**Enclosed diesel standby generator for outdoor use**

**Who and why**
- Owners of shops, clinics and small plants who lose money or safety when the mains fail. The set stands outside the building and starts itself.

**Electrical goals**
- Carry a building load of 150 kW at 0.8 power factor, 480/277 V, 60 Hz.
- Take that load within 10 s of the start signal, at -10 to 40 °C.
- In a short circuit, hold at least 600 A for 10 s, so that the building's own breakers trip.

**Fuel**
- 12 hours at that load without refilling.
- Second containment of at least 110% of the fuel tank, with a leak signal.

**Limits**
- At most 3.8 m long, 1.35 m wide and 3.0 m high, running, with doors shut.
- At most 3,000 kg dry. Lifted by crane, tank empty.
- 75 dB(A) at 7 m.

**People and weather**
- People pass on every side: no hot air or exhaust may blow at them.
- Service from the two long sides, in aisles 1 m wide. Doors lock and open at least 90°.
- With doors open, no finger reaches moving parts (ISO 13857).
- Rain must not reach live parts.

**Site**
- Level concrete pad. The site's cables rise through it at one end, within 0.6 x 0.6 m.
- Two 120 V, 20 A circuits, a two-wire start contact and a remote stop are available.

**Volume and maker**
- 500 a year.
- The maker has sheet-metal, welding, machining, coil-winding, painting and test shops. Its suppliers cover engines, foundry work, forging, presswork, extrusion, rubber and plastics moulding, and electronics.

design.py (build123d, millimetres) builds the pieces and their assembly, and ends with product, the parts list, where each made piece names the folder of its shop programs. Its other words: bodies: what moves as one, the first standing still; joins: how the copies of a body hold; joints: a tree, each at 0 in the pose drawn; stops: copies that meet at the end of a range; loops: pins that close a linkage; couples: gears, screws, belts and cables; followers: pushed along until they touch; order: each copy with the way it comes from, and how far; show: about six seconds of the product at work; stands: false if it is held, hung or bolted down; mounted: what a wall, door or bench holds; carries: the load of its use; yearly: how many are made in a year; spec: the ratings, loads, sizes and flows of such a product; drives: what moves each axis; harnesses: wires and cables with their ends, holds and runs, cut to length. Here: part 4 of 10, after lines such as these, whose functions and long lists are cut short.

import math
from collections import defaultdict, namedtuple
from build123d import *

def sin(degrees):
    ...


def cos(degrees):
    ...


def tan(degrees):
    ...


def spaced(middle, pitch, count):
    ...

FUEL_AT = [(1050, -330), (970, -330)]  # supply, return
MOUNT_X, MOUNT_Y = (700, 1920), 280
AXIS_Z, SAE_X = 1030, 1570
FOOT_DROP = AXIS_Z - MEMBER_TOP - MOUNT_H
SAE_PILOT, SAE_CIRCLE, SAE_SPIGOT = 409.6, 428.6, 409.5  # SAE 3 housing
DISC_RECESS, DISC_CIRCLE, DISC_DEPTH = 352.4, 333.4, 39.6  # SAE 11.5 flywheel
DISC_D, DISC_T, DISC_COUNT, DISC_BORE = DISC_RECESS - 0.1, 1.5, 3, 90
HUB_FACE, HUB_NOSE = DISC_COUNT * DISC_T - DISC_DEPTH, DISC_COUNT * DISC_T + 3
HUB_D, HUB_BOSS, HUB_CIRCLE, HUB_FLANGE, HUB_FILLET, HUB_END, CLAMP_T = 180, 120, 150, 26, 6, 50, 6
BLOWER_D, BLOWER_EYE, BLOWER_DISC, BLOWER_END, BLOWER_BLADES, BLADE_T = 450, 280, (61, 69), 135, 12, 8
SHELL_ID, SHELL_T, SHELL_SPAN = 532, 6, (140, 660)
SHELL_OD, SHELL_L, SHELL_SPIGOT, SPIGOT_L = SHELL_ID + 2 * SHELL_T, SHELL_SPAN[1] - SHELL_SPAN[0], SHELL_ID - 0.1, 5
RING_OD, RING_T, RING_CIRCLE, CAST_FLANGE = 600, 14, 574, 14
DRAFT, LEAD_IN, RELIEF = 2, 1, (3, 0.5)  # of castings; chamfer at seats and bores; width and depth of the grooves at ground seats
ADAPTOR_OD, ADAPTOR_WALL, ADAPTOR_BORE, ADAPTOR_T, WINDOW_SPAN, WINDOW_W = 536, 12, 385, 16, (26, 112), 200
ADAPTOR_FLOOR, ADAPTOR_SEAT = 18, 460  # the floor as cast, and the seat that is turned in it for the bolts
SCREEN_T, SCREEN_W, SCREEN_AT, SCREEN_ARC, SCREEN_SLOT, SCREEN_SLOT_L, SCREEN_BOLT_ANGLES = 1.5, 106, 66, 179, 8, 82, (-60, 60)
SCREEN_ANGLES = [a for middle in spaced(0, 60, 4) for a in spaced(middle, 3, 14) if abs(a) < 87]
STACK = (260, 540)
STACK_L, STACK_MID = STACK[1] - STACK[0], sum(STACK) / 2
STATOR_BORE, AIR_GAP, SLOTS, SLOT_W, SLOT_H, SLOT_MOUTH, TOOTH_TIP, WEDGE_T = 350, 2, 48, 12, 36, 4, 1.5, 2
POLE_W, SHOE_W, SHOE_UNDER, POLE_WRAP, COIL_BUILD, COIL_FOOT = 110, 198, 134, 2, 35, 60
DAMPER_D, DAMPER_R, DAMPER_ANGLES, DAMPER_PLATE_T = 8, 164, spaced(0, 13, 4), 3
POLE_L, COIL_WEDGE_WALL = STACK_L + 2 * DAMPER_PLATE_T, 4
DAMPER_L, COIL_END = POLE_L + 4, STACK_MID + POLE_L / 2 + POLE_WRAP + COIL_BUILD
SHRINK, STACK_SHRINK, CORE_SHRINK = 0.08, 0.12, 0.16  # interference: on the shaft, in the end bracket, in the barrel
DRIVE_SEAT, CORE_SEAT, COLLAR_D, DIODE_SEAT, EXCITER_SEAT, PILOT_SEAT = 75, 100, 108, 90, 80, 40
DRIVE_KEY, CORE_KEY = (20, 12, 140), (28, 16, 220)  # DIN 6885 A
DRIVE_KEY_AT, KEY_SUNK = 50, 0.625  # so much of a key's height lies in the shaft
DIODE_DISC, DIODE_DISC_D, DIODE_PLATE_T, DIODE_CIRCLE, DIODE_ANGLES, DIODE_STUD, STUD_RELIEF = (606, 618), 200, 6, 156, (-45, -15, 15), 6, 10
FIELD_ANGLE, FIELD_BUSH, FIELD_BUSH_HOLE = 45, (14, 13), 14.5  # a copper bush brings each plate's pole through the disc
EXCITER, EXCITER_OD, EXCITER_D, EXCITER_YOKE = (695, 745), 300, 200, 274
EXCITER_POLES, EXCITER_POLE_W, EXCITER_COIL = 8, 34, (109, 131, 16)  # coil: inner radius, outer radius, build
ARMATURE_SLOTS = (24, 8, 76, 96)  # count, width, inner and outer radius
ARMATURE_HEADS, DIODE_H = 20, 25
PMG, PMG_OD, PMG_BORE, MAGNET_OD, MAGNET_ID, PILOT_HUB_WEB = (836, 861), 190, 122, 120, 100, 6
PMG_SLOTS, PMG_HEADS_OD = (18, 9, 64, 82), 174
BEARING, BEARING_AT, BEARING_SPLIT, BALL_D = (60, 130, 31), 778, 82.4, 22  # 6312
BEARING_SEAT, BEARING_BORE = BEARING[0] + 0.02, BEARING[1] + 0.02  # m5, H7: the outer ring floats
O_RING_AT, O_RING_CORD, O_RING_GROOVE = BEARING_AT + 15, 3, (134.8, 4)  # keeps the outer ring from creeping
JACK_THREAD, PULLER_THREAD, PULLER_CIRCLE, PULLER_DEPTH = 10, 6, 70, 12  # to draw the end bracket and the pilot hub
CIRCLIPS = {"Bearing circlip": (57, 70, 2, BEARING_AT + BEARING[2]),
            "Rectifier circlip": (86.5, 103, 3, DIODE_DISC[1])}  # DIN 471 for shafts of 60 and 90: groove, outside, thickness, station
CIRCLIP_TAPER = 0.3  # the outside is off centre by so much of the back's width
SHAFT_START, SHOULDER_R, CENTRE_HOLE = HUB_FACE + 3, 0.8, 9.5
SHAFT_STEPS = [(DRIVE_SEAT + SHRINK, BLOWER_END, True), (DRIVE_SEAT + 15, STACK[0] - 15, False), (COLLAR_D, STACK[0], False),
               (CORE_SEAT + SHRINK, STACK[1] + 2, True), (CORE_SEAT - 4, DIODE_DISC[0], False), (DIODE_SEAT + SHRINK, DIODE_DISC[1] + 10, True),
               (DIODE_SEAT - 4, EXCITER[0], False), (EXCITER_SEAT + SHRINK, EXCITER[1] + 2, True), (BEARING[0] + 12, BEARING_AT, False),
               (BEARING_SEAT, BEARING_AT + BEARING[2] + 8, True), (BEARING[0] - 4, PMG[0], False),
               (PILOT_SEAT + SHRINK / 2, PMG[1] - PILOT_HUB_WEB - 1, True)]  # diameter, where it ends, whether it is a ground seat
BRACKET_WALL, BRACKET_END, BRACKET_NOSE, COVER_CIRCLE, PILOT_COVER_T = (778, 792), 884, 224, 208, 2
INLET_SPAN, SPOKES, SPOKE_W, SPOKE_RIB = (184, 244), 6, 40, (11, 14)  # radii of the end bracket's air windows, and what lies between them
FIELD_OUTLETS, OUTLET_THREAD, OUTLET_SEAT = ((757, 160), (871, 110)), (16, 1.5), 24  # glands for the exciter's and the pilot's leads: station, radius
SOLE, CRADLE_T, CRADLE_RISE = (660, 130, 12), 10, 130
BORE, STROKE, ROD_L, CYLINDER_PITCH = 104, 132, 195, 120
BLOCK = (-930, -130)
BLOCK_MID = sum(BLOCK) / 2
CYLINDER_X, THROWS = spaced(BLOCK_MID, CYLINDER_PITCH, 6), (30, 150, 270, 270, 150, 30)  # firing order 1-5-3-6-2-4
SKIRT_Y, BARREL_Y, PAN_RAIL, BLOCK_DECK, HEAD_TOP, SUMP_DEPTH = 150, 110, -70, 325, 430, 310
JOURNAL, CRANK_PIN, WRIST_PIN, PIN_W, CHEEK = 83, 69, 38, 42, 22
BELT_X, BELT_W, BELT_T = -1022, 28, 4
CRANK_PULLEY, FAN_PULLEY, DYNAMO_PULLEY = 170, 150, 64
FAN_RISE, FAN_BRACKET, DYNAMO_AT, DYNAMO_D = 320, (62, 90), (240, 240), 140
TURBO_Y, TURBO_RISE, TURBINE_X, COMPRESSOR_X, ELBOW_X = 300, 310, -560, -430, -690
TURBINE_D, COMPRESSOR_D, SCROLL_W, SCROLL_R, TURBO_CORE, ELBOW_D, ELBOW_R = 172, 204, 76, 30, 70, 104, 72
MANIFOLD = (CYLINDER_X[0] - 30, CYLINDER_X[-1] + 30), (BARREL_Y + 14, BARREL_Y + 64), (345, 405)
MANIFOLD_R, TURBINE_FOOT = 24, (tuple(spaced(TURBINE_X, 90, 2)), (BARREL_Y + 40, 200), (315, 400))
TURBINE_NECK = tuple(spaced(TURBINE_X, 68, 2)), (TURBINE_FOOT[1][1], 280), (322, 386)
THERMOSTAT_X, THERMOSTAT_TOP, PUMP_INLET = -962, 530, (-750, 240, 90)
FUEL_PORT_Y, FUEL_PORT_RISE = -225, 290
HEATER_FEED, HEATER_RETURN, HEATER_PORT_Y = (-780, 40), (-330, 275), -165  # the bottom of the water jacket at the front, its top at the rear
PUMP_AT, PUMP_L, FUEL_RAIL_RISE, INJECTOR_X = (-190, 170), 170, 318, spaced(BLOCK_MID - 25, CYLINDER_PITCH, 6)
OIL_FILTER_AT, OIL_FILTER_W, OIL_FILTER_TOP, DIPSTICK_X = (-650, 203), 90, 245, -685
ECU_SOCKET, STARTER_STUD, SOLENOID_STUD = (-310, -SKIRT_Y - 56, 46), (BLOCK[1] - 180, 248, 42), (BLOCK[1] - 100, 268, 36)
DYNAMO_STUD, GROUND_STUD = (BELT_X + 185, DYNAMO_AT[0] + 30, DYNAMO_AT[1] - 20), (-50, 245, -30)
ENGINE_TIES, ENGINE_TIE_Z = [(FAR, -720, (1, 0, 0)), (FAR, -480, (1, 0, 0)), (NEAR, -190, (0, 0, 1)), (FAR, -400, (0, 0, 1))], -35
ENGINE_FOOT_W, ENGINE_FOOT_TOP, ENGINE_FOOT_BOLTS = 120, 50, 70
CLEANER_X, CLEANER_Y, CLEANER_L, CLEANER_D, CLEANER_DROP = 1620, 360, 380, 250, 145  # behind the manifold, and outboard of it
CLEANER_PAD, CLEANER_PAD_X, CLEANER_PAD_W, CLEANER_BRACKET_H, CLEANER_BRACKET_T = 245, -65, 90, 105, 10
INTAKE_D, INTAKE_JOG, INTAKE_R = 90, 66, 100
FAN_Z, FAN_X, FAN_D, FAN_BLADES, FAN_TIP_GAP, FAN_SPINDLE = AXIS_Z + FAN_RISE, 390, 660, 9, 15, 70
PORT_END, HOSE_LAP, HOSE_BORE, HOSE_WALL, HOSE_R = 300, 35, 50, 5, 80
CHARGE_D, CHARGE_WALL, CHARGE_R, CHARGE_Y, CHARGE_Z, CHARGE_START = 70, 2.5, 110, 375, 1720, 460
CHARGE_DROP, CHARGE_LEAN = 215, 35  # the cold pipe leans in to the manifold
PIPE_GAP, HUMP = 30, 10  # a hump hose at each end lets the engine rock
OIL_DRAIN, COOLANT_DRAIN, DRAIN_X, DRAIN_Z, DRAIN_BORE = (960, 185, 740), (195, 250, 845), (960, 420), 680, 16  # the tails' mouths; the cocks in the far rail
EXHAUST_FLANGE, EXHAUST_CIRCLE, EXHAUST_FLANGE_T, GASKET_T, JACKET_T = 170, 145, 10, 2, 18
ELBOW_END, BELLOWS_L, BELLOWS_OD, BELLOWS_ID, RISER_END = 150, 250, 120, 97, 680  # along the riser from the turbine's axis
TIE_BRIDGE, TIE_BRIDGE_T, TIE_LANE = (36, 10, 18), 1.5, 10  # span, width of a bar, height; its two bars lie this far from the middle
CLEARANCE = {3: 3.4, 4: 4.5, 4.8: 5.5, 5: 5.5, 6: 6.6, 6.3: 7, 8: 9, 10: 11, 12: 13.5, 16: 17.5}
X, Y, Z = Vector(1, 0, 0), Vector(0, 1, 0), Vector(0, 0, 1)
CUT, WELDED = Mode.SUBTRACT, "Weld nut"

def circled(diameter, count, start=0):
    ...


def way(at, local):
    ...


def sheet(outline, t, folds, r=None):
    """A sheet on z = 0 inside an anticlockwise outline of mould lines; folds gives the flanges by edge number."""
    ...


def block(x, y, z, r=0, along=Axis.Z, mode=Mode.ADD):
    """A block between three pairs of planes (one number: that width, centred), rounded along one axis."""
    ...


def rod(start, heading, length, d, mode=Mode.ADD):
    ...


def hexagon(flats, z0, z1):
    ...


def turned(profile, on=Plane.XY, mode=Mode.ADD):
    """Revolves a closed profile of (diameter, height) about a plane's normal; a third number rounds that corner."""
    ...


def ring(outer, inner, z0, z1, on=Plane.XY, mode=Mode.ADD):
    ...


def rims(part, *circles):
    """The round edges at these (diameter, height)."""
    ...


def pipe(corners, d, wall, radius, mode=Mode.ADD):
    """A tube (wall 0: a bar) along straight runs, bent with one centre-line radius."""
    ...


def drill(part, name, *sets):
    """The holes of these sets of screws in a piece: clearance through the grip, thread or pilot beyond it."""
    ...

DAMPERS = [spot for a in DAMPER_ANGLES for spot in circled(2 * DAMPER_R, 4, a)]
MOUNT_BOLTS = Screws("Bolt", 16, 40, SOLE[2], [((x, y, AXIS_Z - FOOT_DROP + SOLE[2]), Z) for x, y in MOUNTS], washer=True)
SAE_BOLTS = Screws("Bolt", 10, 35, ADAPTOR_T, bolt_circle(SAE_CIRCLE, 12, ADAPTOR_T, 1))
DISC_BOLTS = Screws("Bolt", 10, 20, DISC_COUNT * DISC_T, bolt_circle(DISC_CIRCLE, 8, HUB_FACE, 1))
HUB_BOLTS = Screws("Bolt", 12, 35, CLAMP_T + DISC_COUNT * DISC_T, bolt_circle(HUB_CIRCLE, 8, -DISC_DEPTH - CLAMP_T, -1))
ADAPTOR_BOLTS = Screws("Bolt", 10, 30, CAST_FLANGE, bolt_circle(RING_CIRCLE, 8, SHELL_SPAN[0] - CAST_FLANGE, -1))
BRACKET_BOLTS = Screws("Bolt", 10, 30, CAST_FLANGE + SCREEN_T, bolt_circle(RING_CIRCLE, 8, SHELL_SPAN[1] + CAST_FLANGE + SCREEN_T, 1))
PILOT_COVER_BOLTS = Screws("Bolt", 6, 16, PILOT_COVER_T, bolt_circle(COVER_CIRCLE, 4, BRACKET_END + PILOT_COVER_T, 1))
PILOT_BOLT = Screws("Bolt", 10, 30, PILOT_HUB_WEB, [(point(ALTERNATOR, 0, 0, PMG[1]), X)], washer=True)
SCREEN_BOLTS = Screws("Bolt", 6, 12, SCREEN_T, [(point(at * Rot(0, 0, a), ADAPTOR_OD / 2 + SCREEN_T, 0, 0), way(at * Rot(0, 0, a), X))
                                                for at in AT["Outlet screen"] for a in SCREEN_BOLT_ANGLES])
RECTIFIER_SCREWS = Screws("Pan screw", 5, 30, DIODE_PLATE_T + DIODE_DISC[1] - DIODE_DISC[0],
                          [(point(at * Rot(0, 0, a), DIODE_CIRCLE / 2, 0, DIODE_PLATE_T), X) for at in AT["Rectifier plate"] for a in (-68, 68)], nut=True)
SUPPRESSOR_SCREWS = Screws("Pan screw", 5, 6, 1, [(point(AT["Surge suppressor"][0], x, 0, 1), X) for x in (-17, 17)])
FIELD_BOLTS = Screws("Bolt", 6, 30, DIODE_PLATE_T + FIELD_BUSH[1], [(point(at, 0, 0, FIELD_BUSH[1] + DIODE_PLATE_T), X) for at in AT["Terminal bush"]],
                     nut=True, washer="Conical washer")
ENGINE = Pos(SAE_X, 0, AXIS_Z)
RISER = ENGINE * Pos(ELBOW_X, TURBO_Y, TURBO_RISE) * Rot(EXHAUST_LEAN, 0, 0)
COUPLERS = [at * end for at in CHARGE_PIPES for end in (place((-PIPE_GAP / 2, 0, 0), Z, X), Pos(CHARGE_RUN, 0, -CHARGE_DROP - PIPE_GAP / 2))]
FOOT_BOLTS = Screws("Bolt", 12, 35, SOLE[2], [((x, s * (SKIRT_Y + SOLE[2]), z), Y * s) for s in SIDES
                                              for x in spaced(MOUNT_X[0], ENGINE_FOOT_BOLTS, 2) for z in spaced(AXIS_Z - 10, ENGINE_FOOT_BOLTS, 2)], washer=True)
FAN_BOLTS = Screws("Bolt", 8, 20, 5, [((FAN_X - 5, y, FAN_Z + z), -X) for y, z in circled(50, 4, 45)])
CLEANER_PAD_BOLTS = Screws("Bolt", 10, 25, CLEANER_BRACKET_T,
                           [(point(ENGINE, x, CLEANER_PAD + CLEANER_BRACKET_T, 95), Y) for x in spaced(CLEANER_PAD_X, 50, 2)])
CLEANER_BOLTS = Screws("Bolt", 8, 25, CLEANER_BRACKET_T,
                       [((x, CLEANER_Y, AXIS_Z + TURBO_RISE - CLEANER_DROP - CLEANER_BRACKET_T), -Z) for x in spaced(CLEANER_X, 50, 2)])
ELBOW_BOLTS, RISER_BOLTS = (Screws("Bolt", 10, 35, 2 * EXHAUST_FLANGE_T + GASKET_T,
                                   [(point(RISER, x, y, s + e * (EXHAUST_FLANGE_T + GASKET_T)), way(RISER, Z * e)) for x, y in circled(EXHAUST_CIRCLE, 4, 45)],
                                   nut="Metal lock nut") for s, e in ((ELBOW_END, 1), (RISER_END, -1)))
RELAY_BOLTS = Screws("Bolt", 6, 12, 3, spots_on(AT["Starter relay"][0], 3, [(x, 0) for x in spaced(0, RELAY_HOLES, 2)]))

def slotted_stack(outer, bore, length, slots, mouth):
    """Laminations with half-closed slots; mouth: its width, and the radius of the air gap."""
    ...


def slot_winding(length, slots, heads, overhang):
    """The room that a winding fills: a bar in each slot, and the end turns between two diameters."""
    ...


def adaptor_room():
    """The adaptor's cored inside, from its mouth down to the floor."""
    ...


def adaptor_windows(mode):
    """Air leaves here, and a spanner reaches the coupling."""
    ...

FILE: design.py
def make_adaptor():
    end = SHELL_SPAN[0]
    with BuildPart() as p:
        turned([(ADAPTOR_BORE, -SPIGOT_L), (SAE_SPIGOT, -SPIGOT_L), (SAE_SPIGOT, 0), (ADAPTOR_OD, 0), (ADAPTOR_OD, end - CAST_FLANGE, 4),
                (RING_OD, end - CAST_FLANGE), (RING_OD, end), (SHELL_SPIGOT, end), (SHELL_SPIGOT, end + SPIGOT_L), *adaptor_room(),
                (ADAPTOR_SEAT, ADAPTOR_FLOOR), (ADAPTOR_SEAT, ADAPTOR_T), (ADAPTOR_BORE, ADAPTOR_T)])  # SAE 3 spigot
        chamfer(rims(p, (SAE_SPIGOT, -SPIGOT_L), (ADAPTOR_OD, 0), (SHELL_SPIGOT, end + SPIGOT_L)), LEAD_IN)
        adaptor_windows(CUT)
        drill(p, "Adaptor", SAE_BOLTS, ADAPTOR_BOLTS)
        for at in SCREEN_BOLTS.on("Adaptor"):
            rod(at.position, way(at, -Z), 2 * ADAPTOR_WALL, SCREEN_BOLTS.d, CUT)
    return p.part

def make_outlet_screen():
    radius = ADAPTOR_OD / 2
    with BuildPart() as p:
        with BuildSketch(Plane.XZ.rotated((0, 0, -SCREEN_ARC / 2))), Locations((radius + SCREEN_T / 2, 0)):
            Rectangle(SCREEN_T, SCREEN_W)
        revolve(axis=Axis.Z, revolution_arc=SCREEN_ARC)
        with Locations([Rot(0, 0, a) * Pos(radius, 0) for a in SCREEN_ANGLES]):
            Box(10, SCREEN_SLOT, SCREEN_SLOT_L, mode=CUT)
        for a in SCREEN_BOLT_ANGLES:
            rod((0, 0, 0), (cos(a), sin(a), 0), ADAPTOR_OD, CLEARANCE[6], CUT)
    return p.part


def bracket_casting():
    """The end bracket's profile as cast: outside from the flange to the nose, then the rooms for pilot, bearing and exciter."""
    start, wall, stock = SHELL_SPAN[1], BRACKET_WALL, 3
    face, end, hub = start + CAST_FLANGE + stock, BRACKET_END + stock, (wall[0] - 5, BEARING_AT + BEARING[2] + 3)
    profile = [(RING_OD + 8, start - stock), (RING_OD + 6, face), (EXCITER_OD + 32, face, 5), (EXCITER_OD + 24, wall[1], 12),
               (BRACKET_NOSE + 6, wall[1], 6), (BRACKET_NOSE, end), (PMG_OD - 6, end), (PMG_OD - 11, hub[1], 4),
               (BEARING[1] - 6, hub[1]), (BEARING[1] - 9, hub[0]), (BEARING[1] + 36, hub[0], 4), (BEARING[1] + 46, wall[0], 4),
               (EXCITER_OD - 14, wall[0], 6), (EXCITER_OD - 6, start, 3), (SHELL_ID - 30, start, 3), (SHELL_ID - 22, start - SPIGOT_L - stock),
               (SHELL_ID + 6, start - SPIGOT_L - stock), (SHELL_ID + 10, start - stock, 3)]
    turned([(d, u - start, *radius) for d, u, *radius in profile])
    with BuildSketch() as windows:
        Circle(INLET_SPAN[1])
        Circle(INLET_SPAN[0], mode=CUT)
        with PolarLocations(INLET_SPAN[0], SPOKES):
            Rectangle(INLET_SPAN[1], SPOKE_W, mode=CUT)
        fillet(windows.vertices(), 12)
    extrude(windows.sketch, amount=CAST_FLANGE + stock, taper=-DRAFT, mode=CUT)
    with BuildSketch() as ribs, PolarLocations((EXCITER_OD + SHELL_ID) / 4 - 8, SPOKES):
        SlotOverall((SHELL_ID - EXCITER_OD) / 2 - 30, SPOKE_RIB[0])
    extrude(ribs.sketch, amount=-SPOKE_RIB[1], taper=2 * DRAFT)
    fillet([edge for edge in edges().filter_by_position(Axis.Z, -0.1, 0.1) if ribs.sketch.distance_to(edge @ 0.5) < 0.1], 3)


def bracket_cuts():
    """What the lathe leaves of the end bracket: its outside at the flange, and its bores from the exciter's end to the nose."""
    start = SHELL_SPAN[1]
    rim = [(SHELL_ID - 30, -SPIGOT_L), (SHELL_SPIGOT - 2 * LEAD_IN, -SPIGOT_L), (SHELL_SPIGOT, LEAD_IN - SPIGOT_L), (SHELL_SPIGOT, 0), (RING_OD, 0),
           (RING_OD, CAST_FLANGE), (EXCITER_OD + 52, CAST_FLANGE), (EXCITER_OD + 42, CAST_FLANGE + 5)]
    bores = [(EXCITER_OD + 2, start - 1), (EXCITER_OD + 2, EXCITER[0] - 5), (EXCITER_OD, EXCITER[0] - 2), (EXCITER_OD, EXCITER[1]),
             (BEARING_BORE + 3, EXCITER[1]), (BEARING_BORE + 3, BEARING_AT - 5), (BEARING_BORE, BEARING_AT - 2), (BEARING_BORE, PMG[0]),
             (PMG_OD, PMG[0]), (PMG_OD, BRACKET_END - 2), (PMG_OD + 2, BRACKET_END), (BRACKET_NOSE + 10, BRACKET_END)]
    return rim, [(d, u - start) for d, u in bores]


def o_ring_groove():
    start, end = spaced(O_RING_AT - SHELL_SPAN[1], O_RING_GROOVE[1], 2)
    return [(BEARING[1] - 2, start), (O_RING_GROOVE[0], start), (O_RING_GROOVE[0], end), (BEARING[1] - 2, end)]


def make_end_bracket():
    """The crankshaft locates the rotor; as that grows, the bearing slides in its bore."""
    (rim, bores), beyond = bracket_cuts(), RING_OD + 20
    with BuildPart() as p:
        bracket_casting()
        turned([*rim, (beyond, rim[-1][1]), (beyond, -2 * SPIGOT_L), (rim[0][0], -2 * SPIGOT_L)], mode=CUT)
        turned([(0, bores[0][1]), *bores, (bores[-1][0], bores[-1][1] + 10), (0, bores[-1][1] + 10)], mode=CUT)
        turned(o_ring_groove(), mode=CUT)
        with Locations(circled(RING_CIRCLE, 2)):
            Hole(JACK_THREAD / 2)
        for u, radius in FIELD_OUTLETS:
            rod((0, radius, u - SHELL_SPAN[1]), Y, 10, OUTLET_SEAT, CUT)
            rod((0, radius, u - SHELL_SPAN[1]), -Y, 22, OUTLET_THREAD[0], CUT)  # gland M16 x 1.5
        drill(p, "End bracket", BRACKET_BOLTS, PILOT_COVER_BOLTS)
    return p.part


def make_inlet_screen():
    with BuildPart() as p:
        ring(RING_OD, EXCITER_OD + 54, 0, SCREEN_T)
        drill(p, "Inlet screen", BRACKET_BOLTS)
        with Locations([Rot(0, 0, a) * Pos(sum(INLET_SPAN) / 2, 0) for k in range(6) for a in spaced(30 + 60 * k, 3.6, 13)]):
            Box(INLET_SPAN[1] - INLET_SPAN[0], SCREEN_SLOT, 10, mode=CUT)
    return p.part


def make_exciter_stator(stock=0):
    with BuildPart() as p:
        with BuildSketch():
            Circle((EXCITER_OD + STACK_SHRINK + stock) / 2)
            Circle(EXCITER_YOKE / 2, mode=CUT)
            with PolarLocations(EXCITER_D / 2, EXCITER_POLES):
                Rectangle((EXCITER_YOKE - EXCITER_D) / 2 + 2, EXCITER_POLE_W, align=(Align.MIN, Align.CENTER))
            with PolarLocations(EXCITER_COIL[0], EXCITER_POLES):
                Rectangle(14, EXCITER_POLE_W + 24, align=(Align.MAX, Align.CENTER))
            Circle(EXCITER_D / 2 + 1, mode=CUT)
        extrude(amount=(EXCITER[1] - EXCITER[0]) / 2, both=True)
    return p.part


def make_exciter_coil():
    r0, r1, build = EXCITER_COIL
    eye = (EXCITER_POLE_W, EXCITER[1] - EXCITER[0] + 4)
    with BuildPart() as p:
        with BuildSketch(Plane.XY.offset(r0)):
            RectangleRounded(eye[0] + 2 * build, eye[1] + 2 * build, build + 2)
            RectangleRounded(*eye, 2, mode=CUT)
        extrude(amount=r1 - r0)
    return p.part


def make_pilot_stator(stock=0):
    return slotted_stack(PMG_OD + STACK_SHRINK + stock, PMG_BORE, PMG[1] - PMG[0], PMG_SLOTS, (3, PMG_BORE / 2))


def make_pilot_winding():
    return slot_winding(PMG[1] - PMG[0] + 4, PMG_SLOTS, (2 * PMG_SLOTS[2] - 3, PMG_HEADS_OD), 17)


def make_pilot_cover():
    with BuildPart() as p:
        rod((0, 0, 0), Z, PILOT_COVER_T, BRACKET_NOSE)
        drill(p, "Pilot cover", PILOT_COVER_BOLTS)
    return p.part


def ball_row(d, mode):
    add(Solid.make_torus(sum(BEARING[:2]) / 4, d / 2, Plane.XY.offset(BEARING[2] / 2)), mode=mode)


def make_bearing_outer_ring():
    with BuildPart() as p:
        ring(BEARING[1], BEARING_SPLIT + 0.1, 0, BEARING[2])
        ball_row(BALL_D + 0.2, CUT)
    return p.part


def make_bearing_o_ring():
    with BuildPart() as p:
        Torus((BEARING[1] + O_RING_GROOVE[0]) / 4, O_RING_CORD / 2)
    return p.part


# ---- Alternator: rotor

def make_bearing_inner_ring():
    with BuildPart() as p:
        ring(BEARING_SPLIT, BEARING[0], 0, BEARING[2])
        ball_row(BALL_D, Mode.ADD)
    return p.part


def circlip(name):
    """It tapers from its back to the two eyes, and so stays round when it is spread."""
    groove, outside, thickness, _ = CIRCLIPS[name]
    back = (outside - groove) / 2
    with BuildPart() as p:
        with BuildSketch():
            with Locations((-CIRCLIP_TAPER * back, 0)):
                Circle(outside / 2 - CIRCLIP_TAPER * back)
            with Locations([((groove + back) / 2 - 1, y) for y in (-7.5, 7.5)]):
                Circle(back / 2 + 1)
                Circle(1.25, mode=CUT)
            Circle(groove / 2, mode=CUT)
        extrude(amount=thickness)
        block((0, outside), 8, (0, thickness), mode=CUT)
    return p.part


def make_bearing_circlip():
    return circlip("Bearing circlip")


def make_rectifier_circlip():
    return circlip("Rectifier circlip")


def shaft_seats():
    """The ground seats: diameter, free end and shoulder."""
    starts = [SHAFT_START, *[end for _, end, _ in SHAFT_STEPS]]
    return [(d, start, end) if end < STACK[0] else (d, end, start) for (d, end, ground), start in zip(SHAFT_STEPS, starts) if ground]


def shaft_grooves():
    """The reliefs at the shoulders, and the circlips' grooves: diameter, from, to."""
    return [*[(round(d) - 2 * RELIEF[1], *sorted((shoulder, shoulder + math.copysign(RELIEF[0], free - shoulder)))) for d, free, shoulder in shaft_seats()],
            *[(groove, station, station + thickness + 0.15) for groove, _, thickness, station in CIRCLIPS.values()]]


def stepped_shaft():
    starts = [SHAFT_START, *[end for _, end, _ in SHAFT_STEPS]]
    lands = [(d, start, end, ground) for (d, end, ground), start in zip(SHAFT_STEPS, starts)]
    with BuildPart() as p:
        turned([(0, starts[0]), *[(d, u) for d, start, end, _ in lands for u in (start, end)], (0, starts[-1])])
        chamfer(rims(p, *[(d, start if end <= STACK[0] else end) for d, start, end, _ in lands], (COLLAR_D, STACK[0])), LEAD_IN)
        fillet(rims(p, *[(d, end if end < STACK[0] else start) for d, start, end, ground in lands if not ground and d != COLLAR_D]), SHOULDER_R)
    return p.part


def make_rotor_shaft():
    with BuildPart() as p:
        add(stepped_shaft())
        for d, start, end in shaft_grooves():
            ring(COLLAR_D, d, start, end, mode=CUT)
        for seat, (w, h, length), u in ((DRIVE_SEAT, DRIVE_KEY, DRIVE_KEY_AT), (CORE_SEAT, CORE_KEY, STACK_MID)):
            with BuildSketch(Plane((seat / 2 - KEY_SUNK * h, 0, u), x_dir=Z, z_dir=X)):
                SlotOverall(length, w)
            extrude(amount=h, mode=CUT)
        turned([(0, SHAFT_START), (CENTRE_HOLE, SHAFT_START), (0, SHAFT_START + CENTRE_HOLE / 2 / tan(30))], mode=CUT)
        drill(p, "Rotor shaft", PILOT_BOLT)
    return p.part


def key(w, h, length):
    with BuildPart() as p:
        with BuildSketch():
            SlotOverall(length, w)
        extrude(amount=h)
    return p.part


def keyway_top(seat, size):
    return seat / 2 + (1 - KEY_SUNK) * size[1] + 0.4


def keyway(seat, size, span):
    block((0, keyway_top(seat, size)), size[0], span, mode=CUT)


def make_drive_key():
    return key(*DRIVE_KEY)


def make_core_key():
    return key(*CORE_KEY)


def pole_star(bore):
    """The four poles in one sheet, with the holes for the damper bars."""
    radius = STATOR_BORE / 2 - AIR_GAP
    with BuildSketch(mode=Mode.PRIVATE) as s:
        with PolarLocations(SHOE_UNDER, 4):
            Rectangle(SHOE_UNDER, POLE_W, align=(Align.MAX, Align.CENTER))
            Rectangle(radius, SHOE_W, align=(Align.MIN, Align.CENTER))
        Circle(radius, mode=Mode.INTERSECT)
        Circle(bore / 2, mode=CUT)
        with Locations(DAMPERS):
            Circle(DAMPER_D / 2 + 0.1, mode=CUT)
    return s.sketch


def make_rotor_core(stock=0):
    with BuildPart() as p:
        extrude(pole_star(CORE_SEAT - stock), amount=STACK_L / 2, both=True)
        keyway(CORE_SEAT, CORE_KEY, STACK_L)
    return p.part


def make_damper_plate():
    with BuildPart() as p:
        extrude(pole_star(COLLAR_D + 12), amount=DAMPER_PLATE_T)
    return p.part


def make_damper_bar():
    with BuildPart() as p:
        Cylinder(DAMPER_D / 2, DAMPER_L)
    return p.part


def make_coil_wedge():
    """Braces two neighbouring field coils from under the pole tips; air passes through it."""
    side, tip = POLE_W / 2 + POLE_WRAP + COIL_BUILD, SHOE_W / 2
    with BuildPart() as p:
        with BuildSketch():
            Polygon((side, side), (SHOE_UNDER, side), (SHOE_UNDER, tip), (tip, SHOE_UNDER), (side, SHOE_UNDER), align=None)
            offset(amount=-COIL_WEDGE_WALL, kind=Kind.INTERSECTION, mode=CUT)
        extrude(amount=STACK_L / 2, both=True)
    return p.part


def make_pole_wrap():
    with BuildPart() as p:
        with BuildSketch(Plane.XY.offset(COIL_FOOT - 2)):
            RectangleRounded(POLE_W + 2 * POLE_WRAP, POLE_L + 2 * POLE_WRAP, POLE_WRAP)
            Rectangle(POLE_W, POLE_L, mode=CUT)
        extrude(amount=SHOE_UNDER - COIL_FOOT + 2)
    return p.part


def make_field_coil():
    """150 turns of 5 x 2 strip at 40 A, tapered in at the foot to clear its neighbours."""
    w, length = POLE_W + 2 * POLE_WRAP, POLE_L + 2 * POLE_WRAP
    with BuildPart() as p:
        with BuildSketch(Plane.XY.offset(COIL_FOOT)):
            RectangleRounded(w + 2 * COIL_BUILD, length + 2 * COIL_BUILD, COIL_BUILD + POLE_WRAP)
        extrude(amount=SHOE_UNDER - POLE_WRAP - COIL_FOOT)
        chamfer(p.edges().group_by(Axis.Z)[0], COIL_BUILD - 1)
        with BuildSketch():
            RectangleRounded(w, length, POLE_WRAP)
        extrude(amount=SHOE_UNDER, mode=CUT)
    return p.part


def fan_casting():
    back, front, end = (u - HUB_END for u in (*BLOWER_DISC, BLOWER_END))
    stock = 3
    with BuildPart() as p:
        turned([(DRIVE_SEAT - 8, -stock), (HUB_BOSS - 14, -stock), (HUB_BOSS - 12, back, 6), (BLOWER_D + 6, back), (BLOWER_D + 5, front),
                (HUB_BOSS - 10, front, 6), (HUB_BOSS - 14, end + stock), (DRIVE_SEAT - 5, end + stock), (DRIVE_SEAT - 9, back)])
        with BuildSketch(Plane.XY.offset(front)), PolarLocations((BLOWER_D + BLOWER_EYE) / 4 - 7, BLOWER_BLADES):
            SlotOverall((BLOWER_D - BLOWER_EYE) / 2, BLADE_T)
        extrude(amount=end - front, taper=1.2)
        disc = p.faces().filter_by(Plane.XY).filter_by_position(Axis.Z, front - 0.1, front + 0.1)[0]
        fillet([edge for root in disc.inner_wires() if len(root.edges()) > 1 for edge in root.edges()], 3)
    return p.part


def make_alternator_fan():
    length = BLOWER_END - HUB_END
    with BuildPart() as p:
        add(fan_casting())
        ring(BLOWER_D, DRIVE_SEAT, 0, length, mode=Mode.INTERSECT)
        chamfer(rims(p, (DRIVE_SEAT, 0), (DRIVE_SEAT, length)), LEAD_IN)
        keyway(DRIVE_SEAT, DRIVE_KEY, (0, length))
    return p.part


def make_drive_hub():
    end = HUB_END - HUB_FACE
    with BuildPart() as p:
        turned([(DRIVE_SEAT, -HUB_NOSE), (DISC_BORE - 0.1, -HUB_NOSE), (DISC_BORE - 0.1, 0), (HUB_D, 0), (HUB_D, HUB_FLANGE),
                (HUB_BOSS, HUB_FLANGE, HUB_FILLET), (HUB_BOSS, end), (DRIVE_SEAT, end)])
        chamfer(rims(p, (DISC_BORE - 0.1, -HUB_NOSE), (HUB_D, 0), (HUB_D, HUB_FLANGE), (HUB_BOSS, end), (DRIVE_SEAT, end)), LEAD_IN)
        keyway(DRIVE_SEAT, DRIVE_KEY, (-HUB_NOSE, end))
        with Locations(circled(HUB_CIRCLE, 8, 22.5)):
            Hole(HUB_BOLTS.d / 2)
    return p.part


def make_coupling_disc():
    with BuildPart() as p:
        ring(DISC_D, DISC_BORE, 0, DISC_T)  # SAE 11.5
        for circle, d in ((DISC_CIRCLE, 10), (HUB_CIRCLE, 12)):
            with Locations(circled(circle, 8, 22.5)):
                Hole(CLEARANCE[d] / 2)
    return p.part


def make_disc_clamp_ring():
    with BuildPart() as p:
        ring(HUB_D, DISC_BORE + 0.5, 0, CLAMP_T)
        drill(p, "Disc clamp ring", HUB_BOLTS)
    return p.part


def make_rectifier_disc():
    with BuildPart() as p:
        ring(DIODE_DISC_D, DIODE_SEAT, 0, DIODE_DISC[1] - DIODE_DISC[0])
        with Locations([Rot(0, 0, half + a) * Pos(DIODE_CIRCLE / 2, 0) for half in (0, 180) for a in DIODE_ANGLES]):
            Hole(STUD_RELIEF / 2)
        with Locations(circled(DIODE_CIRCLE, 2, FIELD_ANGLE)):
            Hole(FIELD_BUSH_HOLE / 2)
        drill(p, "Rectifier disc", RECTIFIER_SCREWS)
    return p.part


def rectifier_segment():
    with BuildPart() as p:
        ring(DIODE_CIRCLE + 38, DIODE_CIRCLE - 38, 0, DIODE_PLATE_T)
        split(bisect_by=Plane.YZ.offset(8))
    return p.part


def make_rectifier_plate():
    with BuildPart() as p:
        add(rectifier_segment())
        with Locations([Rot(0, 0, a) * Pos(DIODE_CIRCLE / 2, 0) for a in DIODE_ANGLES]):
            Hole(DIODE_STUD / 2)  # M6
        drill(p, "Rectifier plate", RECTIFIER_SCREWS, SUPPRESSOR_SCREWS, FIELD_BOLTS)
    return p.part


def make_terminal_bush():
    """It stands proud of the disc: plate, bush and lug are clamped metal to metal."""
    with BuildPart() as p:
        ring(FIELD_BUSH[0], CLEARANCE[FIELD_BOLTS.d], 0, FIELD_BUSH[1])
    return p.part


def make_forward_diode():
    with BuildPart() as p:
        rod((0, 0, 0), -Z, 11, DIODE_STUD)
        hexagon(17, 0, 4)
        rod((0, 0, 4), Z, 7, 13)
        block(6, 1.5, (11, DIODE_H))
        rod((0, -1, DIODE_H - 4), Y, 2, 3.5, CUT)
    return p.part


def make_reverse_diode():
    return make_forward_diode()


def make_surge_suppressor():
    with BuildPart() as p:
        block(44, 10, (0, 1), 4.5)
        block(20, 22, (0, 14), 3)
        drill(p, "Surge suppressor", SUPPRESSOR_SCREWS)
    return p.part


def make_exciter_armature(stock=0):
    return slotted_stack(EXCITER_D, EXCITER_SEAT - stock, EXCITER[1] - EXCITER[0], ARMATURE_SLOTS, (3, EXCITER_D / 2))


def make_armature_winding():
    return slot_winding(EXCITER[1] - EXCITER[0] + 4, ARMATURE_SLOTS, (2 * ARMATURE_SLOTS[2] - 12, 2 * ARMATURE_SLOTS[3] + 3), ARMATURE_HEADS)


def make_pilot_hub():
    length = PMG[1] - PMG[0]
    with BuildPart() as p:
        ring(MAGNET_ID - 0.1, CLEARANCE[10], 0, length)
        rod((0, 0, 0), Z, length - PILOT_HUB_WEB, PILOT_SEAT, CUT)
        chamfer(rims(p, (PILOT_SEAT, 0), (MAGNET_ID - 0.1, 0), (MAGNET_ID - 0.1, length)), LEAD_IN)
        for x, y in circled(PULLER_CIRCLE, 2):
            rod((x, y, length), -Z, PULLER_DEPTH, PULLER_THREAD, CUT)
    return p.part


def make_pilot_magnet():
    with BuildPart() as p:
        ring(MAGNET_OD, MAGNET_ID, 0, PMG[1] - PMG[0])  # magnetised with twelve poles
    return p.part


# ---- Engine, bought complete

def along_x(x, y=0, z=0):
    return Plane((x, y, z), x_dir=Y, z_dir=X)


def stud(foot, heading, d):
    """A terminal stud, with its nut run down to the lugs."""
    rod(foot, heading, 2 * d, d)
    with BuildSketch(Plane(foot, z_dir=heading).offset(0.6 * d)) as nut:
        RegularPolygon(0.8 * d, 6, major_radius=False)
    extrude(nut.sketch, amount=0.8 * d)


def make_engine_block():
    side = [(SKIRT_Y, PAN_RAIL), (SKIRT_Y, 70), (BARREL_Y, 150), (BARREL_Y, BLOCK_DECK)]
    with BuildPart() as p:
        with BuildSketch(along_x(BLOCK[0])):
            Polygon(*side, *[(-y, z) for y, z in side[::-1]], align=None)
        extrude(amount=BLOCK[1] - BLOCK[0])
        for x in spaced(BLOCK_MID, CYLINDER_PITCH, 7):
            block((x - 6, x + 6), 2 * BARREL_Y + 24, (100, 250))  # ribs over the main bearings
        block((BLOCK[1], BLOCK[1] + 20), (-260, 150), (-100, 250), 60, Axis.X)  # gear case
        block((BLOCK[1], BLOCK[1] + 20), (100, 275), (-100, 40), 50, Axis.X)  # the starter's seat
        turned([(0, -130), (400, -130), (470, -90), (470, 0), (SAE_PILOT, 0), (SAE_PILOT, -105), (0, -105)], along_x(0))  # SAE 3 housing
        block(tuple(spaced(CLEANER_PAD_X, CLEANER_PAD_W, 2)), (205, CLEANER_PAD), (60, 130))
        block((BLOCK[0] - 30, BLOCK[0]), 2 * BARREL_Y, (PAN_RAIL, 200), 20, Axis.X)  # front cover with oil and water pumps
        rod((PUMP_INLET[0], 120, PUMP_INLET[2]), Y, PUMP_INLET[1] - 120 - HOSE_LAP - 5, HOSE_BORE + 20)
        for start, heading, length, d in ((PUMP_INLET, -Y, 60, HOSE_BORE),
                                          *[((x, HEATER_PORT_Y - 25, z), Y, reach, 16) for (x, z), reach in ((HEATER_FEED, 45), (HEATER_RETURN, 85))]):
            rod(start, heading, length, d)
            rod(start, heading, length, d - 6, CUT)
        rod((BLOCK[0] - 30, 0, 0), X, -BLOCK[0], JOURNAL + 0.1, CUT)
        for x in CYLINDER_X:
            rod((x - PIN_W / 2 - CHEEK - 0.2, 0, 0), X, PIN_W + 2 * CHEEK + 0.4, 244, CUT)
            rod((x, 0, 85), Z, BLOCK_DECK, BORE, CUT)
            block((x - 20, x + 20), 150, (60, 165), mode=CUT)
        pipe([(DIPSTICK_X, 5 - SKIRT_Y, 60), (DIPSTICK_X, -SKIRT_Y - 45, 60), (DIPSTICK_X, -SKIRT_Y - 45, 200)], 10, 0, 30)  # dipstick
        ring(38, 24, -6, 6, along_x(DIPSTICK_X, -SKIRT_Y - 45, 215))
        rod(GROUND_STUD, -Y, 20, 28)
        stud(GROUND_STUD, Y, 10)
        for s, x, along in ENGINE_TIES:  # harness bridges
            with Locations(Plane((x, s * SKIRT_Y, ENGINE_TIE_Z), x_dir=along, z_dir=Y * s)):
                Box(*TIE_BRIDGE, align=(Align.CENTER, Align.CENTER, Align.MIN))
                Box(TIE_BRIDGE[0] - 8, TIE_BRIDGE[1], TIE_BRIDGE[2] - 3, align=(Align.CENTER, Align.CENTER, Align.MIN), mode=CUT)
        drill(p, "Engine block", SAE_BOLTS, FOOT_BOLTS, CLEANER_PAD_BOLTS, RELAY_BOLTS)
    return p.part


def make_cylinder_head():
    with BuildPart() as p:
        block(BLOCK, 2 * BARREL_Y, (BLOCK_DECK, HEAD_TOP))
        block((BLOCK[0] - FAN_BRACKET[0], BLOCK[0]), FAN_BRACKET[1], (FAN_RISE - 50, HEAD_TOP + 40), 20, Axis.X)  # fan bracket and thermostat housing
        rod((BLOCK[0] - FAN_BRACKET[0], 0, FAN_RISE), -X, 13, 60)
        rod((BLOCK[0] - FAN_BRACKET[0], 0, FAN_RISE), -X, 70, 30)
        rod((THERMOSTAT_X, 0, THERMOSTAT_TOP), -Z, 70, HOSE_BORE)
        rod((THERMOSTAT_X, 0, THERMOSTAT_TOP), -Z, 70, HOSE_BORE - 6, CUT)
        for x in (BLOCK[0] + 12, BLOCK[1] - 12):  # lifting eyes
            block((x - 5, x + 5), (-105, -50), (HEAD_TOP - 30, HEAD_TOP + 90), 20, Axis.X)
            rod((x - 5, -77.5, HEAD_TOP + 62), X, 10, 30, CUT)
    return p.part


def make_rocker_cover():
    with BuildPart() as p:
        with BuildSketch(Plane((BLOCK_MID, 0, HEAD_TOP))):
            RectangleRounded(740, 190, 35)
        extrude(amount=85, taper=6)
        fillet(p.edges().group_by(Axis.Z)[-1], 16)
        rod((CYLINDER_X[0] + 50, -30, HEAD_TOP + 85), Z, 24, 56)  # oil filler
        for x in CYLINDER_X:
            rod((x, 20, HEAD_TOP + 85), Z, 8, 20)
    return p.part


def make_oil_sump():
    with BuildPart() as p:
        with BuildSketch(Plane((BLOCK_MID, 0, PAN_RAIL))):
            RectangleRounded(770, 2 * SKIRT_Y - 24, 50)
        extrude(amount=-SUMP_DEPTH - PAN_RAIL)
        fillet(p.edges().group_by(Axis.Z)[0], 35)
        block(BLOCK, 2 * SKIRT_Y - 2, (PAN_RAIL - 8, PAN_RAIL), 20)
        block((BLOCK[0] + 30, BLOCK[1] - 30), 2 * SKIRT_Y - 54, (15 - SUMP_DEPTH, PAN_RAIL), 40, mode=CUT)
        mouth = Vector(OIL_DRAIN) - ENGINE.position
        rod(mouth - Y * 30, -Y, 35, 30)  # drain union
        rod(mouth, -Y, 30, DRAIN_BORE)
        rod(mouth, -Y, 70, DRAIN_BORE - 4, CUT)
    return p.part


def make_exhaust_manifold():
    with BuildPart() as p:
        block(*MANIFOLD, MANIFOLD_R, Axis.X)
        for x in CYLINDER_X:
            block((x - 38, x + 38), (BARREL_Y, BARREL_Y + 10), (347, 403), 14, Axis.Y)
            rod((x, BARREL_Y, 375), Y, 36, 46)
        block(*TURBINE_FOOT, 10, Axis.Y)
    return p.part


def scroll(x, d, extra=0, mode=Mode.ADD):
    """A housing of the turbocharger, or what lies extra outside it."""
    half, outside, radius = SCROLL_W / 2 + extra, d + 2 * extra, SCROLL_R + extra
    turned([(0, -half), (outside, -half, radius), (outside, half, radius), (0, half)], along_x(x, TURBO_Y, TURBO_RISE), mode)


def make_turbocharger():
    riser, bearing, feed = Plane(ENGINE.inverse() * RISER), (TURBINE_X + COMPRESSOR_X) / 2, (OIL_FILTER_AT[1], OIL_FILTER_TOP - 15)
    outlet = (COMPRESSOR_X, CHARGE_Y, CHARGE_Z - CHARGE_DROP - PIPE_GAP - AXIS_Z)
    with BuildPart() as p:
        scroll(TURBINE_X, TURBINE_D)
        scroll(COMPRESSOR_X, COMPRESSOR_D)
        rod((TURBINE_X, TURBO_Y, TURBO_RISE), X, COMPRESSOR_X - TURBINE_X, TURBO_CORE)
        block(*TURBINE_NECK, 10, Axis.Y)
        for start, heading, length, d in ((outlet, -Z, 125, CHARGE_D), ((COMPRESSOR_X + 85, TURBO_Y, TURBO_RISE), -X, 60, INTAKE_D)):
            rod(start, heading, length, d)
            rod(start, heading, 45, d - 8, CUT)
        pipe([(TURBINE_X - 30, TURBO_Y, TURBO_RISE), riser.origin, riser.offset(ELBOW_END - 5).origin], ELBOW_D, 6, ELBOW_R)
        ring(EXHAUST_FLANGE, 94, ELBOW_END - EXHAUST_FLANGE_T, ELBOW_END, riser)
        pipe([(OIL_FILTER_AT[0] + OIL_FILTER_W / 2, *feed), (bearing, *feed), (bearing, feed[0], TURBO_RISE), (bearing, TURBO_Y - 20, TURBO_RISE)],
             8, 0, 25)  # oil feed
        pipe([(bearing, TURBO_Y, TURBO_RISE - 20), (bearing, TURBO_Y, 170), (bearing, SKIRT_Y + 40, 45), (bearing, SKIRT_Y, 45)], 20, 0, 40)  # oil drain
        drill(p, "Turbocharger", ELBOW_BOLTS)
    return p.part


def make_intake_manifold():
    mouth = Plane(ENGINE.inverse() * COUPLERS[3]).offset(-PIPE_GAP / 2)
    with BuildPart() as p:
        block((CYLINDER_X[0] - 40, CYLINDER_X[-1] + 40), (-BARREL_Y - 72, -BARREL_Y), (335, 415), 14, Axis.X)
        rod(mouth.origin, -mouth.z_dir, 140, CHARGE_D)
        rod(mouth.origin, -mouth.z_dir, 120, CHARGE_D - 8, CUT)
    return p.part


def make_injection_pump():
    (y, z), port = PUMP_AT, HEAD_TOP - 7.5
    with BuildPart() as p:
        turned([(0, 0), (120, 0), (120, -20), (96, -24), (96, -130), (60, -136), (60, -PUMP_L), (0, -PUMP_L)], along_x(BLOCK[1], y, z))
        pipe([(BLOCK[1] - 50, y, z), (BLOCK[1] - 50, y, FUEL_RAIL_RISE), (INJECTOR_X[-1] + 10, y, FUEL_RAIL_RISE)], 10, 0, 30)
        rod((INJECTOR_X[0] - 20, y, FUEL_RAIL_RISE), X, 5 * CYLINDER_PITCH + 40, 24)  # common rail
        for x in INJECTOR_X:  # injector lines with their union nuts
            pipe([(x, y - 16, FUEL_RAIL_RISE), (x, y - 42, FUEL_RAIL_RISE), (x, y - 42, port), (x, -BARREL_Y - 8, port)], 6, 0, 16)
            rod((x, y, FUEL_RAIL_RISE), -Y, 24, 13)
            rod((x, -BARREL_Y, port), -Y, 16, 13)
    return p.part


def make_fuel_filter():
    """The head with the water separator and the fine filter; supply and return tails."""
    middle = (FUEL_AT[0][0] + FUEL_AT[1][0]) / 2 - SAE_X
    with BuildPart() as p:
        block((middle - 105, middle + 105), (FUEL_PORT_Y + 3, -BARREL_Y), (FUEL_PORT_RISE - 25, FUEL_PORT_RISE + 13), 12)
        for x, depth in zip(spaced(middle, 104, 2), (130, 150)):
            turned([(0, 0), (90, 0), (90, 10 - depth), (70, -depth), (0, -depth)], Plane((x, -175, FUEL_PORT_RISE - 25)))
        for x, _ in FUEL_AT:
            ring(10, 7, 0, 28, Plane((x - SAE_X, FUEL_PORT_Y + 3, FUEL_PORT_RISE), z_dir=-Y))
        pipe([*[(x, PUMP_AT[0], FUEL_PORT_RISE - 8) for x in (middle + 100, middle + 160)], (middle + 160, *PUMP_AT), (BLOCK[1] - PUMP_L, *PUMP_AT)],
             12, 0, 30)  # line to the pump
    return p.part


def make_oil_filter():
    with BuildPart() as p:
        block(tuple(spaced(OIL_FILTER_AT[0], OIL_FILTER_W, 2)), (BARREL_Y + 12, 235), (215, OIL_FILTER_TOP), 10)
        turned([(0, 215), (70, 215), (70, 205), (100, 202), (100, 50), (84, 40), (0, 40)], Plane((*OIL_FILTER_AT, 0)))
    return p.part


def make_engine_control_unit():
    with BuildPart() as p:
        block((-470, -240), (-SKIRT_Y - 36, -SKIRT_Y), (-60, 90), 10, Axis.Y)
        for x in spaced(-355, 90, 2):
            block((x - 35, x + 35), (-SKIRT_Y - 56, -SKIRT_Y - 36), (30, 62), 5, Axis.Y)
        with Locations(ECU_SOCKET):
            Box(21, 30, 17, mode=CUT)  # Deutsch DT, six ways
        for x, z in [(x, z) for x in spaced(0, 4.5, 3) for z in spaced(0, 9, 2)]:
            rod(Vector(ECU_SOCKET) + Vector(x, 2, z), Y, 14, 1.6)
        rod(Vector(ECU_SOCKET) + Y, Y, 15, 4)
        for z in spaced(-20, 14, 5):
            block((-455, -255), (-SKIRT_Y - 44, -SKIRT_Y - 36), (z - 2, z + 2))
    return p.part


def make_starter_motor():
    with BuildPart() as p:
        turned([(0, 0), (112, 0), (112, -14), (90, -20), (90, -80), (104, -84), (104, -250), (80, -262), (0, -262)], along_x(BLOCK[1], 210, -30))
        rod((BLOCK[1] - 30, 235, 36), -X, 150, 58)  # solenoid
        stud(STARTER_STUD, -X, 10)
        rod(SOLENOID_STUD, -Y, 8, 14)
        stud(SOLENOID_STUD, Y, 5)
    return p.part


def make_charging_alternator():
    axis = along_x(BELT_X, *DYNAMO_AT)
    with BuildPart() as p:
        turned([(0, -12), (17, -12), (17, 17), (44, 17), (50, 32), (124, 36), (DYNAMO_D, 48), (DYNAMO_D, 160), (116, 185), (0, 185)], axis)
        for z in (62, 136):
            ring(DYNAMO_D, DYNAMO_D - 8, z, z + 6, axis, CUT)
        block((BLOCK[0] + 2, BLOCK[0] + 30), (BARREL_Y + 12, DYNAMO_AT[0] + 20), tuple(spaced(DYNAMO_AT[1], DYNAMO_D + 30, 2)), 12, Axis.X)  # cradle
        block((BLOCK[0] + 2, BLOCK[0] + 30), (BARREL_Y, BARREL_Y + 24), tuple(spaced(DYNAMO_AT[1], DYNAMO_D + 20, 2)))
        stud(DYNAMO_STUD, X, 8)
    return p.part

def pulley(d):
    """The outside of a flanged pulley, about the belt's plane."""
    edge = BELT_W / 2 + 0.5
    return [(d + 8, -edge - 2.5), (d + 8, -edge), (d, -edge), (d, edge), (d + 8, edge), (d + 8, edge + 2.5)]


def make_crankshaft():
    with BuildPart() as p:
        rod((BELT_X, 0, 0), X, -BELT_X - 100, JOURNAL)
        turned([(0, -17), *pulley(CRANK_PULLEY), (120, 17), (120, 28), (230, 28), (230, 56), (0, 56)], along_x(BELT_X))  # with the damper
        turned([(0, -100), (400, -100), (400, -84), (380, -84), (380, 8 - DISC_DEPTH), (DISC_RECESS, 8 - DISC_DEPTH), (DISC_RECESS, -DISC_DEPTH),
                (310, -DISC_DEPTH), (300, -64), (0, -64)], along_x(0))  # SAE 11.5 flywheel with its ring gear
        for x, throw in zip(CYLINDER_X, THROWS):
            throw_plane = Plane((x, 0, 0), x_dir=(0, -sin(throw), cos(throw)), z_dir=X)
            rod((x - PIN_W / 2, 0, 0), X, PIN_W, JOURNAL, CUT)
            with BuildSketch(throw_plane.offset(PIN_W / 2), throw_plane.offset(-PIN_W / 2 - CHEEK)):
                Circle(86)
                split(bisect_by=Plane.ZY)
                SlotCenterPoint((STROKE / 4, 0), (STROKE / 2, 0), 92)
            extrude(amount=CHEEK)
            rod(throw_plane.from_local_coords((STROKE / 2, 0, -PIN_W / 2)), X, PIN_W, CRANK_PIN)
        drill(p, "Crankshaft", DISC_BOLTS)
    return p.part


def make_connecting_rod():
    with BuildPart() as p:
        with BuildSketch(Plane.YZ):
            Polygon((-20, 0), (20, 0), (13, ROD_L), (-13, ROD_L), align=None)
        extrude(amount=11, both=True)
        ring(CRANK_PIN + 28, CRANK_PIN + 0.1, 0.1 - PIN_W / 2, PIN_W / 2 - 0.1, along_x(0))
        ring(WRIST_PIN + 16, WRIST_PIN + 0.1, -17.9, 17.9, along_x(0, 0, ROD_L))
        for z, d in ((0, CRANK_PIN), (ROD_L, WRIST_PIN)):
            rod((-PIN_W / 2, 0, z), X, PIN_W, d + 0.1, CUT)
    return p.part


def make_piston():
    with BuildPart() as p:
        turned([(0, -38), (BORE - 0.1, -38), (BORE - 0.1, 62), (60, 62), (54, 46), (0, 54)])
        for z in (34, 42, 50):
            ring(BORE, BORE - 2, z, z + 3, mode=CUT)
        block(36, 84, (-38, 32), mode=CUT)
        rod((-20, 0, 0), X, 40, WRIST_PIN)
    return p.part


def make_fan_pulley():
    nose = FAN_X - SAE_X - BELT_X
    with BuildPart() as p:
        turned([(0, nose - 5), (25, nose - 5), (25, nose), (FAN_SPINDLE, nose), (FAN_SPINDLE, -17), *pulley(FAN_PULLEY), (30.1, 17), (30.1, -41), (0, -41)])
        drill(p, "Fan pulley", FAN_BOLTS)
    return p.part


def make_charging_pulley():
    with BuildPart() as p:
        turned([(0, -17), *pulley(DYNAMO_PULLEY), (17.1, 17), (17.1, -13), (0, -13)])
    return p.part


def belt_face(extra):
    """The figure inside a belt that lies extra off the three pulleys."""
    wheels = [(Vector(0, 0), CRANK_PULLEY / 2 + extra), (Vector(*DYNAMO_AT), DYNAMO_PULLEY / 2 + extra), (Vector(0, FAN_RISE), FAN_PULLEY / 2 + extra)]
    spans = list(zip(wheels, wheels[1:] + wheels[:1]))
    normals = [(b - a).normalized().rotate(Axis.Z, -math.degrees(math.acos((ra - rb) / (b - a).length))) for (a, ra), (b, rb) in spans]
    edges = []
    for k, ((a, ra), (b, rb)) in enumerate(spans):
        edges += [Edge.make_three_point_arc(a + normals[k - 1] * ra, a + (normals[k - 1] + normals[k]).normalized() * ra, a + normals[k] * ra),
                  Edge.make_line(a + normals[k] * ra, b + normals[k] * rb)]
    return Face(Wire(edges))


def make_fan_belt():
    with BuildPart() as p:
        extrude(belt_face(BELT_T), amount=BELT_W / 2, both=True)
        extrude(belt_face(0), amount=BELT_W / 2, both=True, mode=CUT)
    return p.part


def make_engine_foot():
    half, top = ENGINE_FOOT_W / 2, FOOT_DROP + ENGINE_FOOT_TOP
    with BuildPart() as p:
        sheet([(-half, 0), (half, 0), (half, top), (-half, top)], SOLE[2], {0: MOUNT_Y - SKIRT_Y + 45})
        drill(p, "Engine foot", FOOT_BOLTS, MOUNT_BOLTS)
    return p.part


def make_foot_gusset():
    reach, rise, clip = MOUNT_Y - SKIRT_Y - SOLE[2] - 24, FOOT_DROP - 70, 22
    with BuildPart() as p:
        with BuildSketch():
            Polygon((clip, 0), (reach, 0), (reach, 12), (12, rise), (0, rise), (0, clip), align=None)
        extrude(amount=CRADLE_T / 2, both=True)
    return p.part


# ---- Air, coolant and fuel

def make_air_cleaner():
    end = CLEANER_L / 2
    with BuildPart() as p:
        turned([(INTAKE_D - 8, -end - 40), (INTAKE_D, -end - 40), (INTAKE_D, -end), (CLEANER_D - 30, -end), (CLEANER_D, 15 - end), (CLEANER_D, end - 80),
                (CLEANER_D + 14, end - 80), (CLEANER_D + 14, end - 60), (CLEANER_D, end - 56), (CLEANER_D - 10, end - 12), (CLEANER_D - 40, end),
                (0, end), (0, end - 70), (INTAKE_D - 8, end - 70)])
        inlet = Plane((0, 0, end - 150), x_dir=X, z_dir=Y)
        turned([(0, 60), (110, 60), (110, 215), (164, 215), (164, 170), (170, 170), (170, 222, 6), (0, 230)], inlet)  # with its rain hood
        rod(inlet.origin, Y, 215, 76, CUT)
        with Locations(inlet.offset(195)):
            for turn in (0, 90):
                Box(120, 50, 40, rotation=(0, 0, turn), mode=CUT)
        block(70, (-CLEANER_DROP, -100), CLEANER_PAD_W, 8, Axis.Y)
        drill(p, "Air cleaner", CLEANER_BOLTS)
    return p.part


def make_cleaner_bracket():
    """Its shelf reaches back over the adaptor."""
    half, arm = CLEANER_PAD_W / 2, CLEANER_BRACKET_H / 2
    back = SAE_X + CLEANER_PAD_X - CLEANER_X - half
    with BuildPart() as p:
        sheet([(half, 0), (back, 0), (back, -arm), (-half, -arm), (-half, -CLEANER_BRACKET_H), (half, -CLEANER_BRACKET_H)], CLEANER_BRACKET_T,
              {0: CLEANER_Y - CLEANER_PAD + 35})
        drill(p, "Cleaner bracket", CLEANER_PAD_BOLTS, CLEANER_BOLTS)
    return p.part
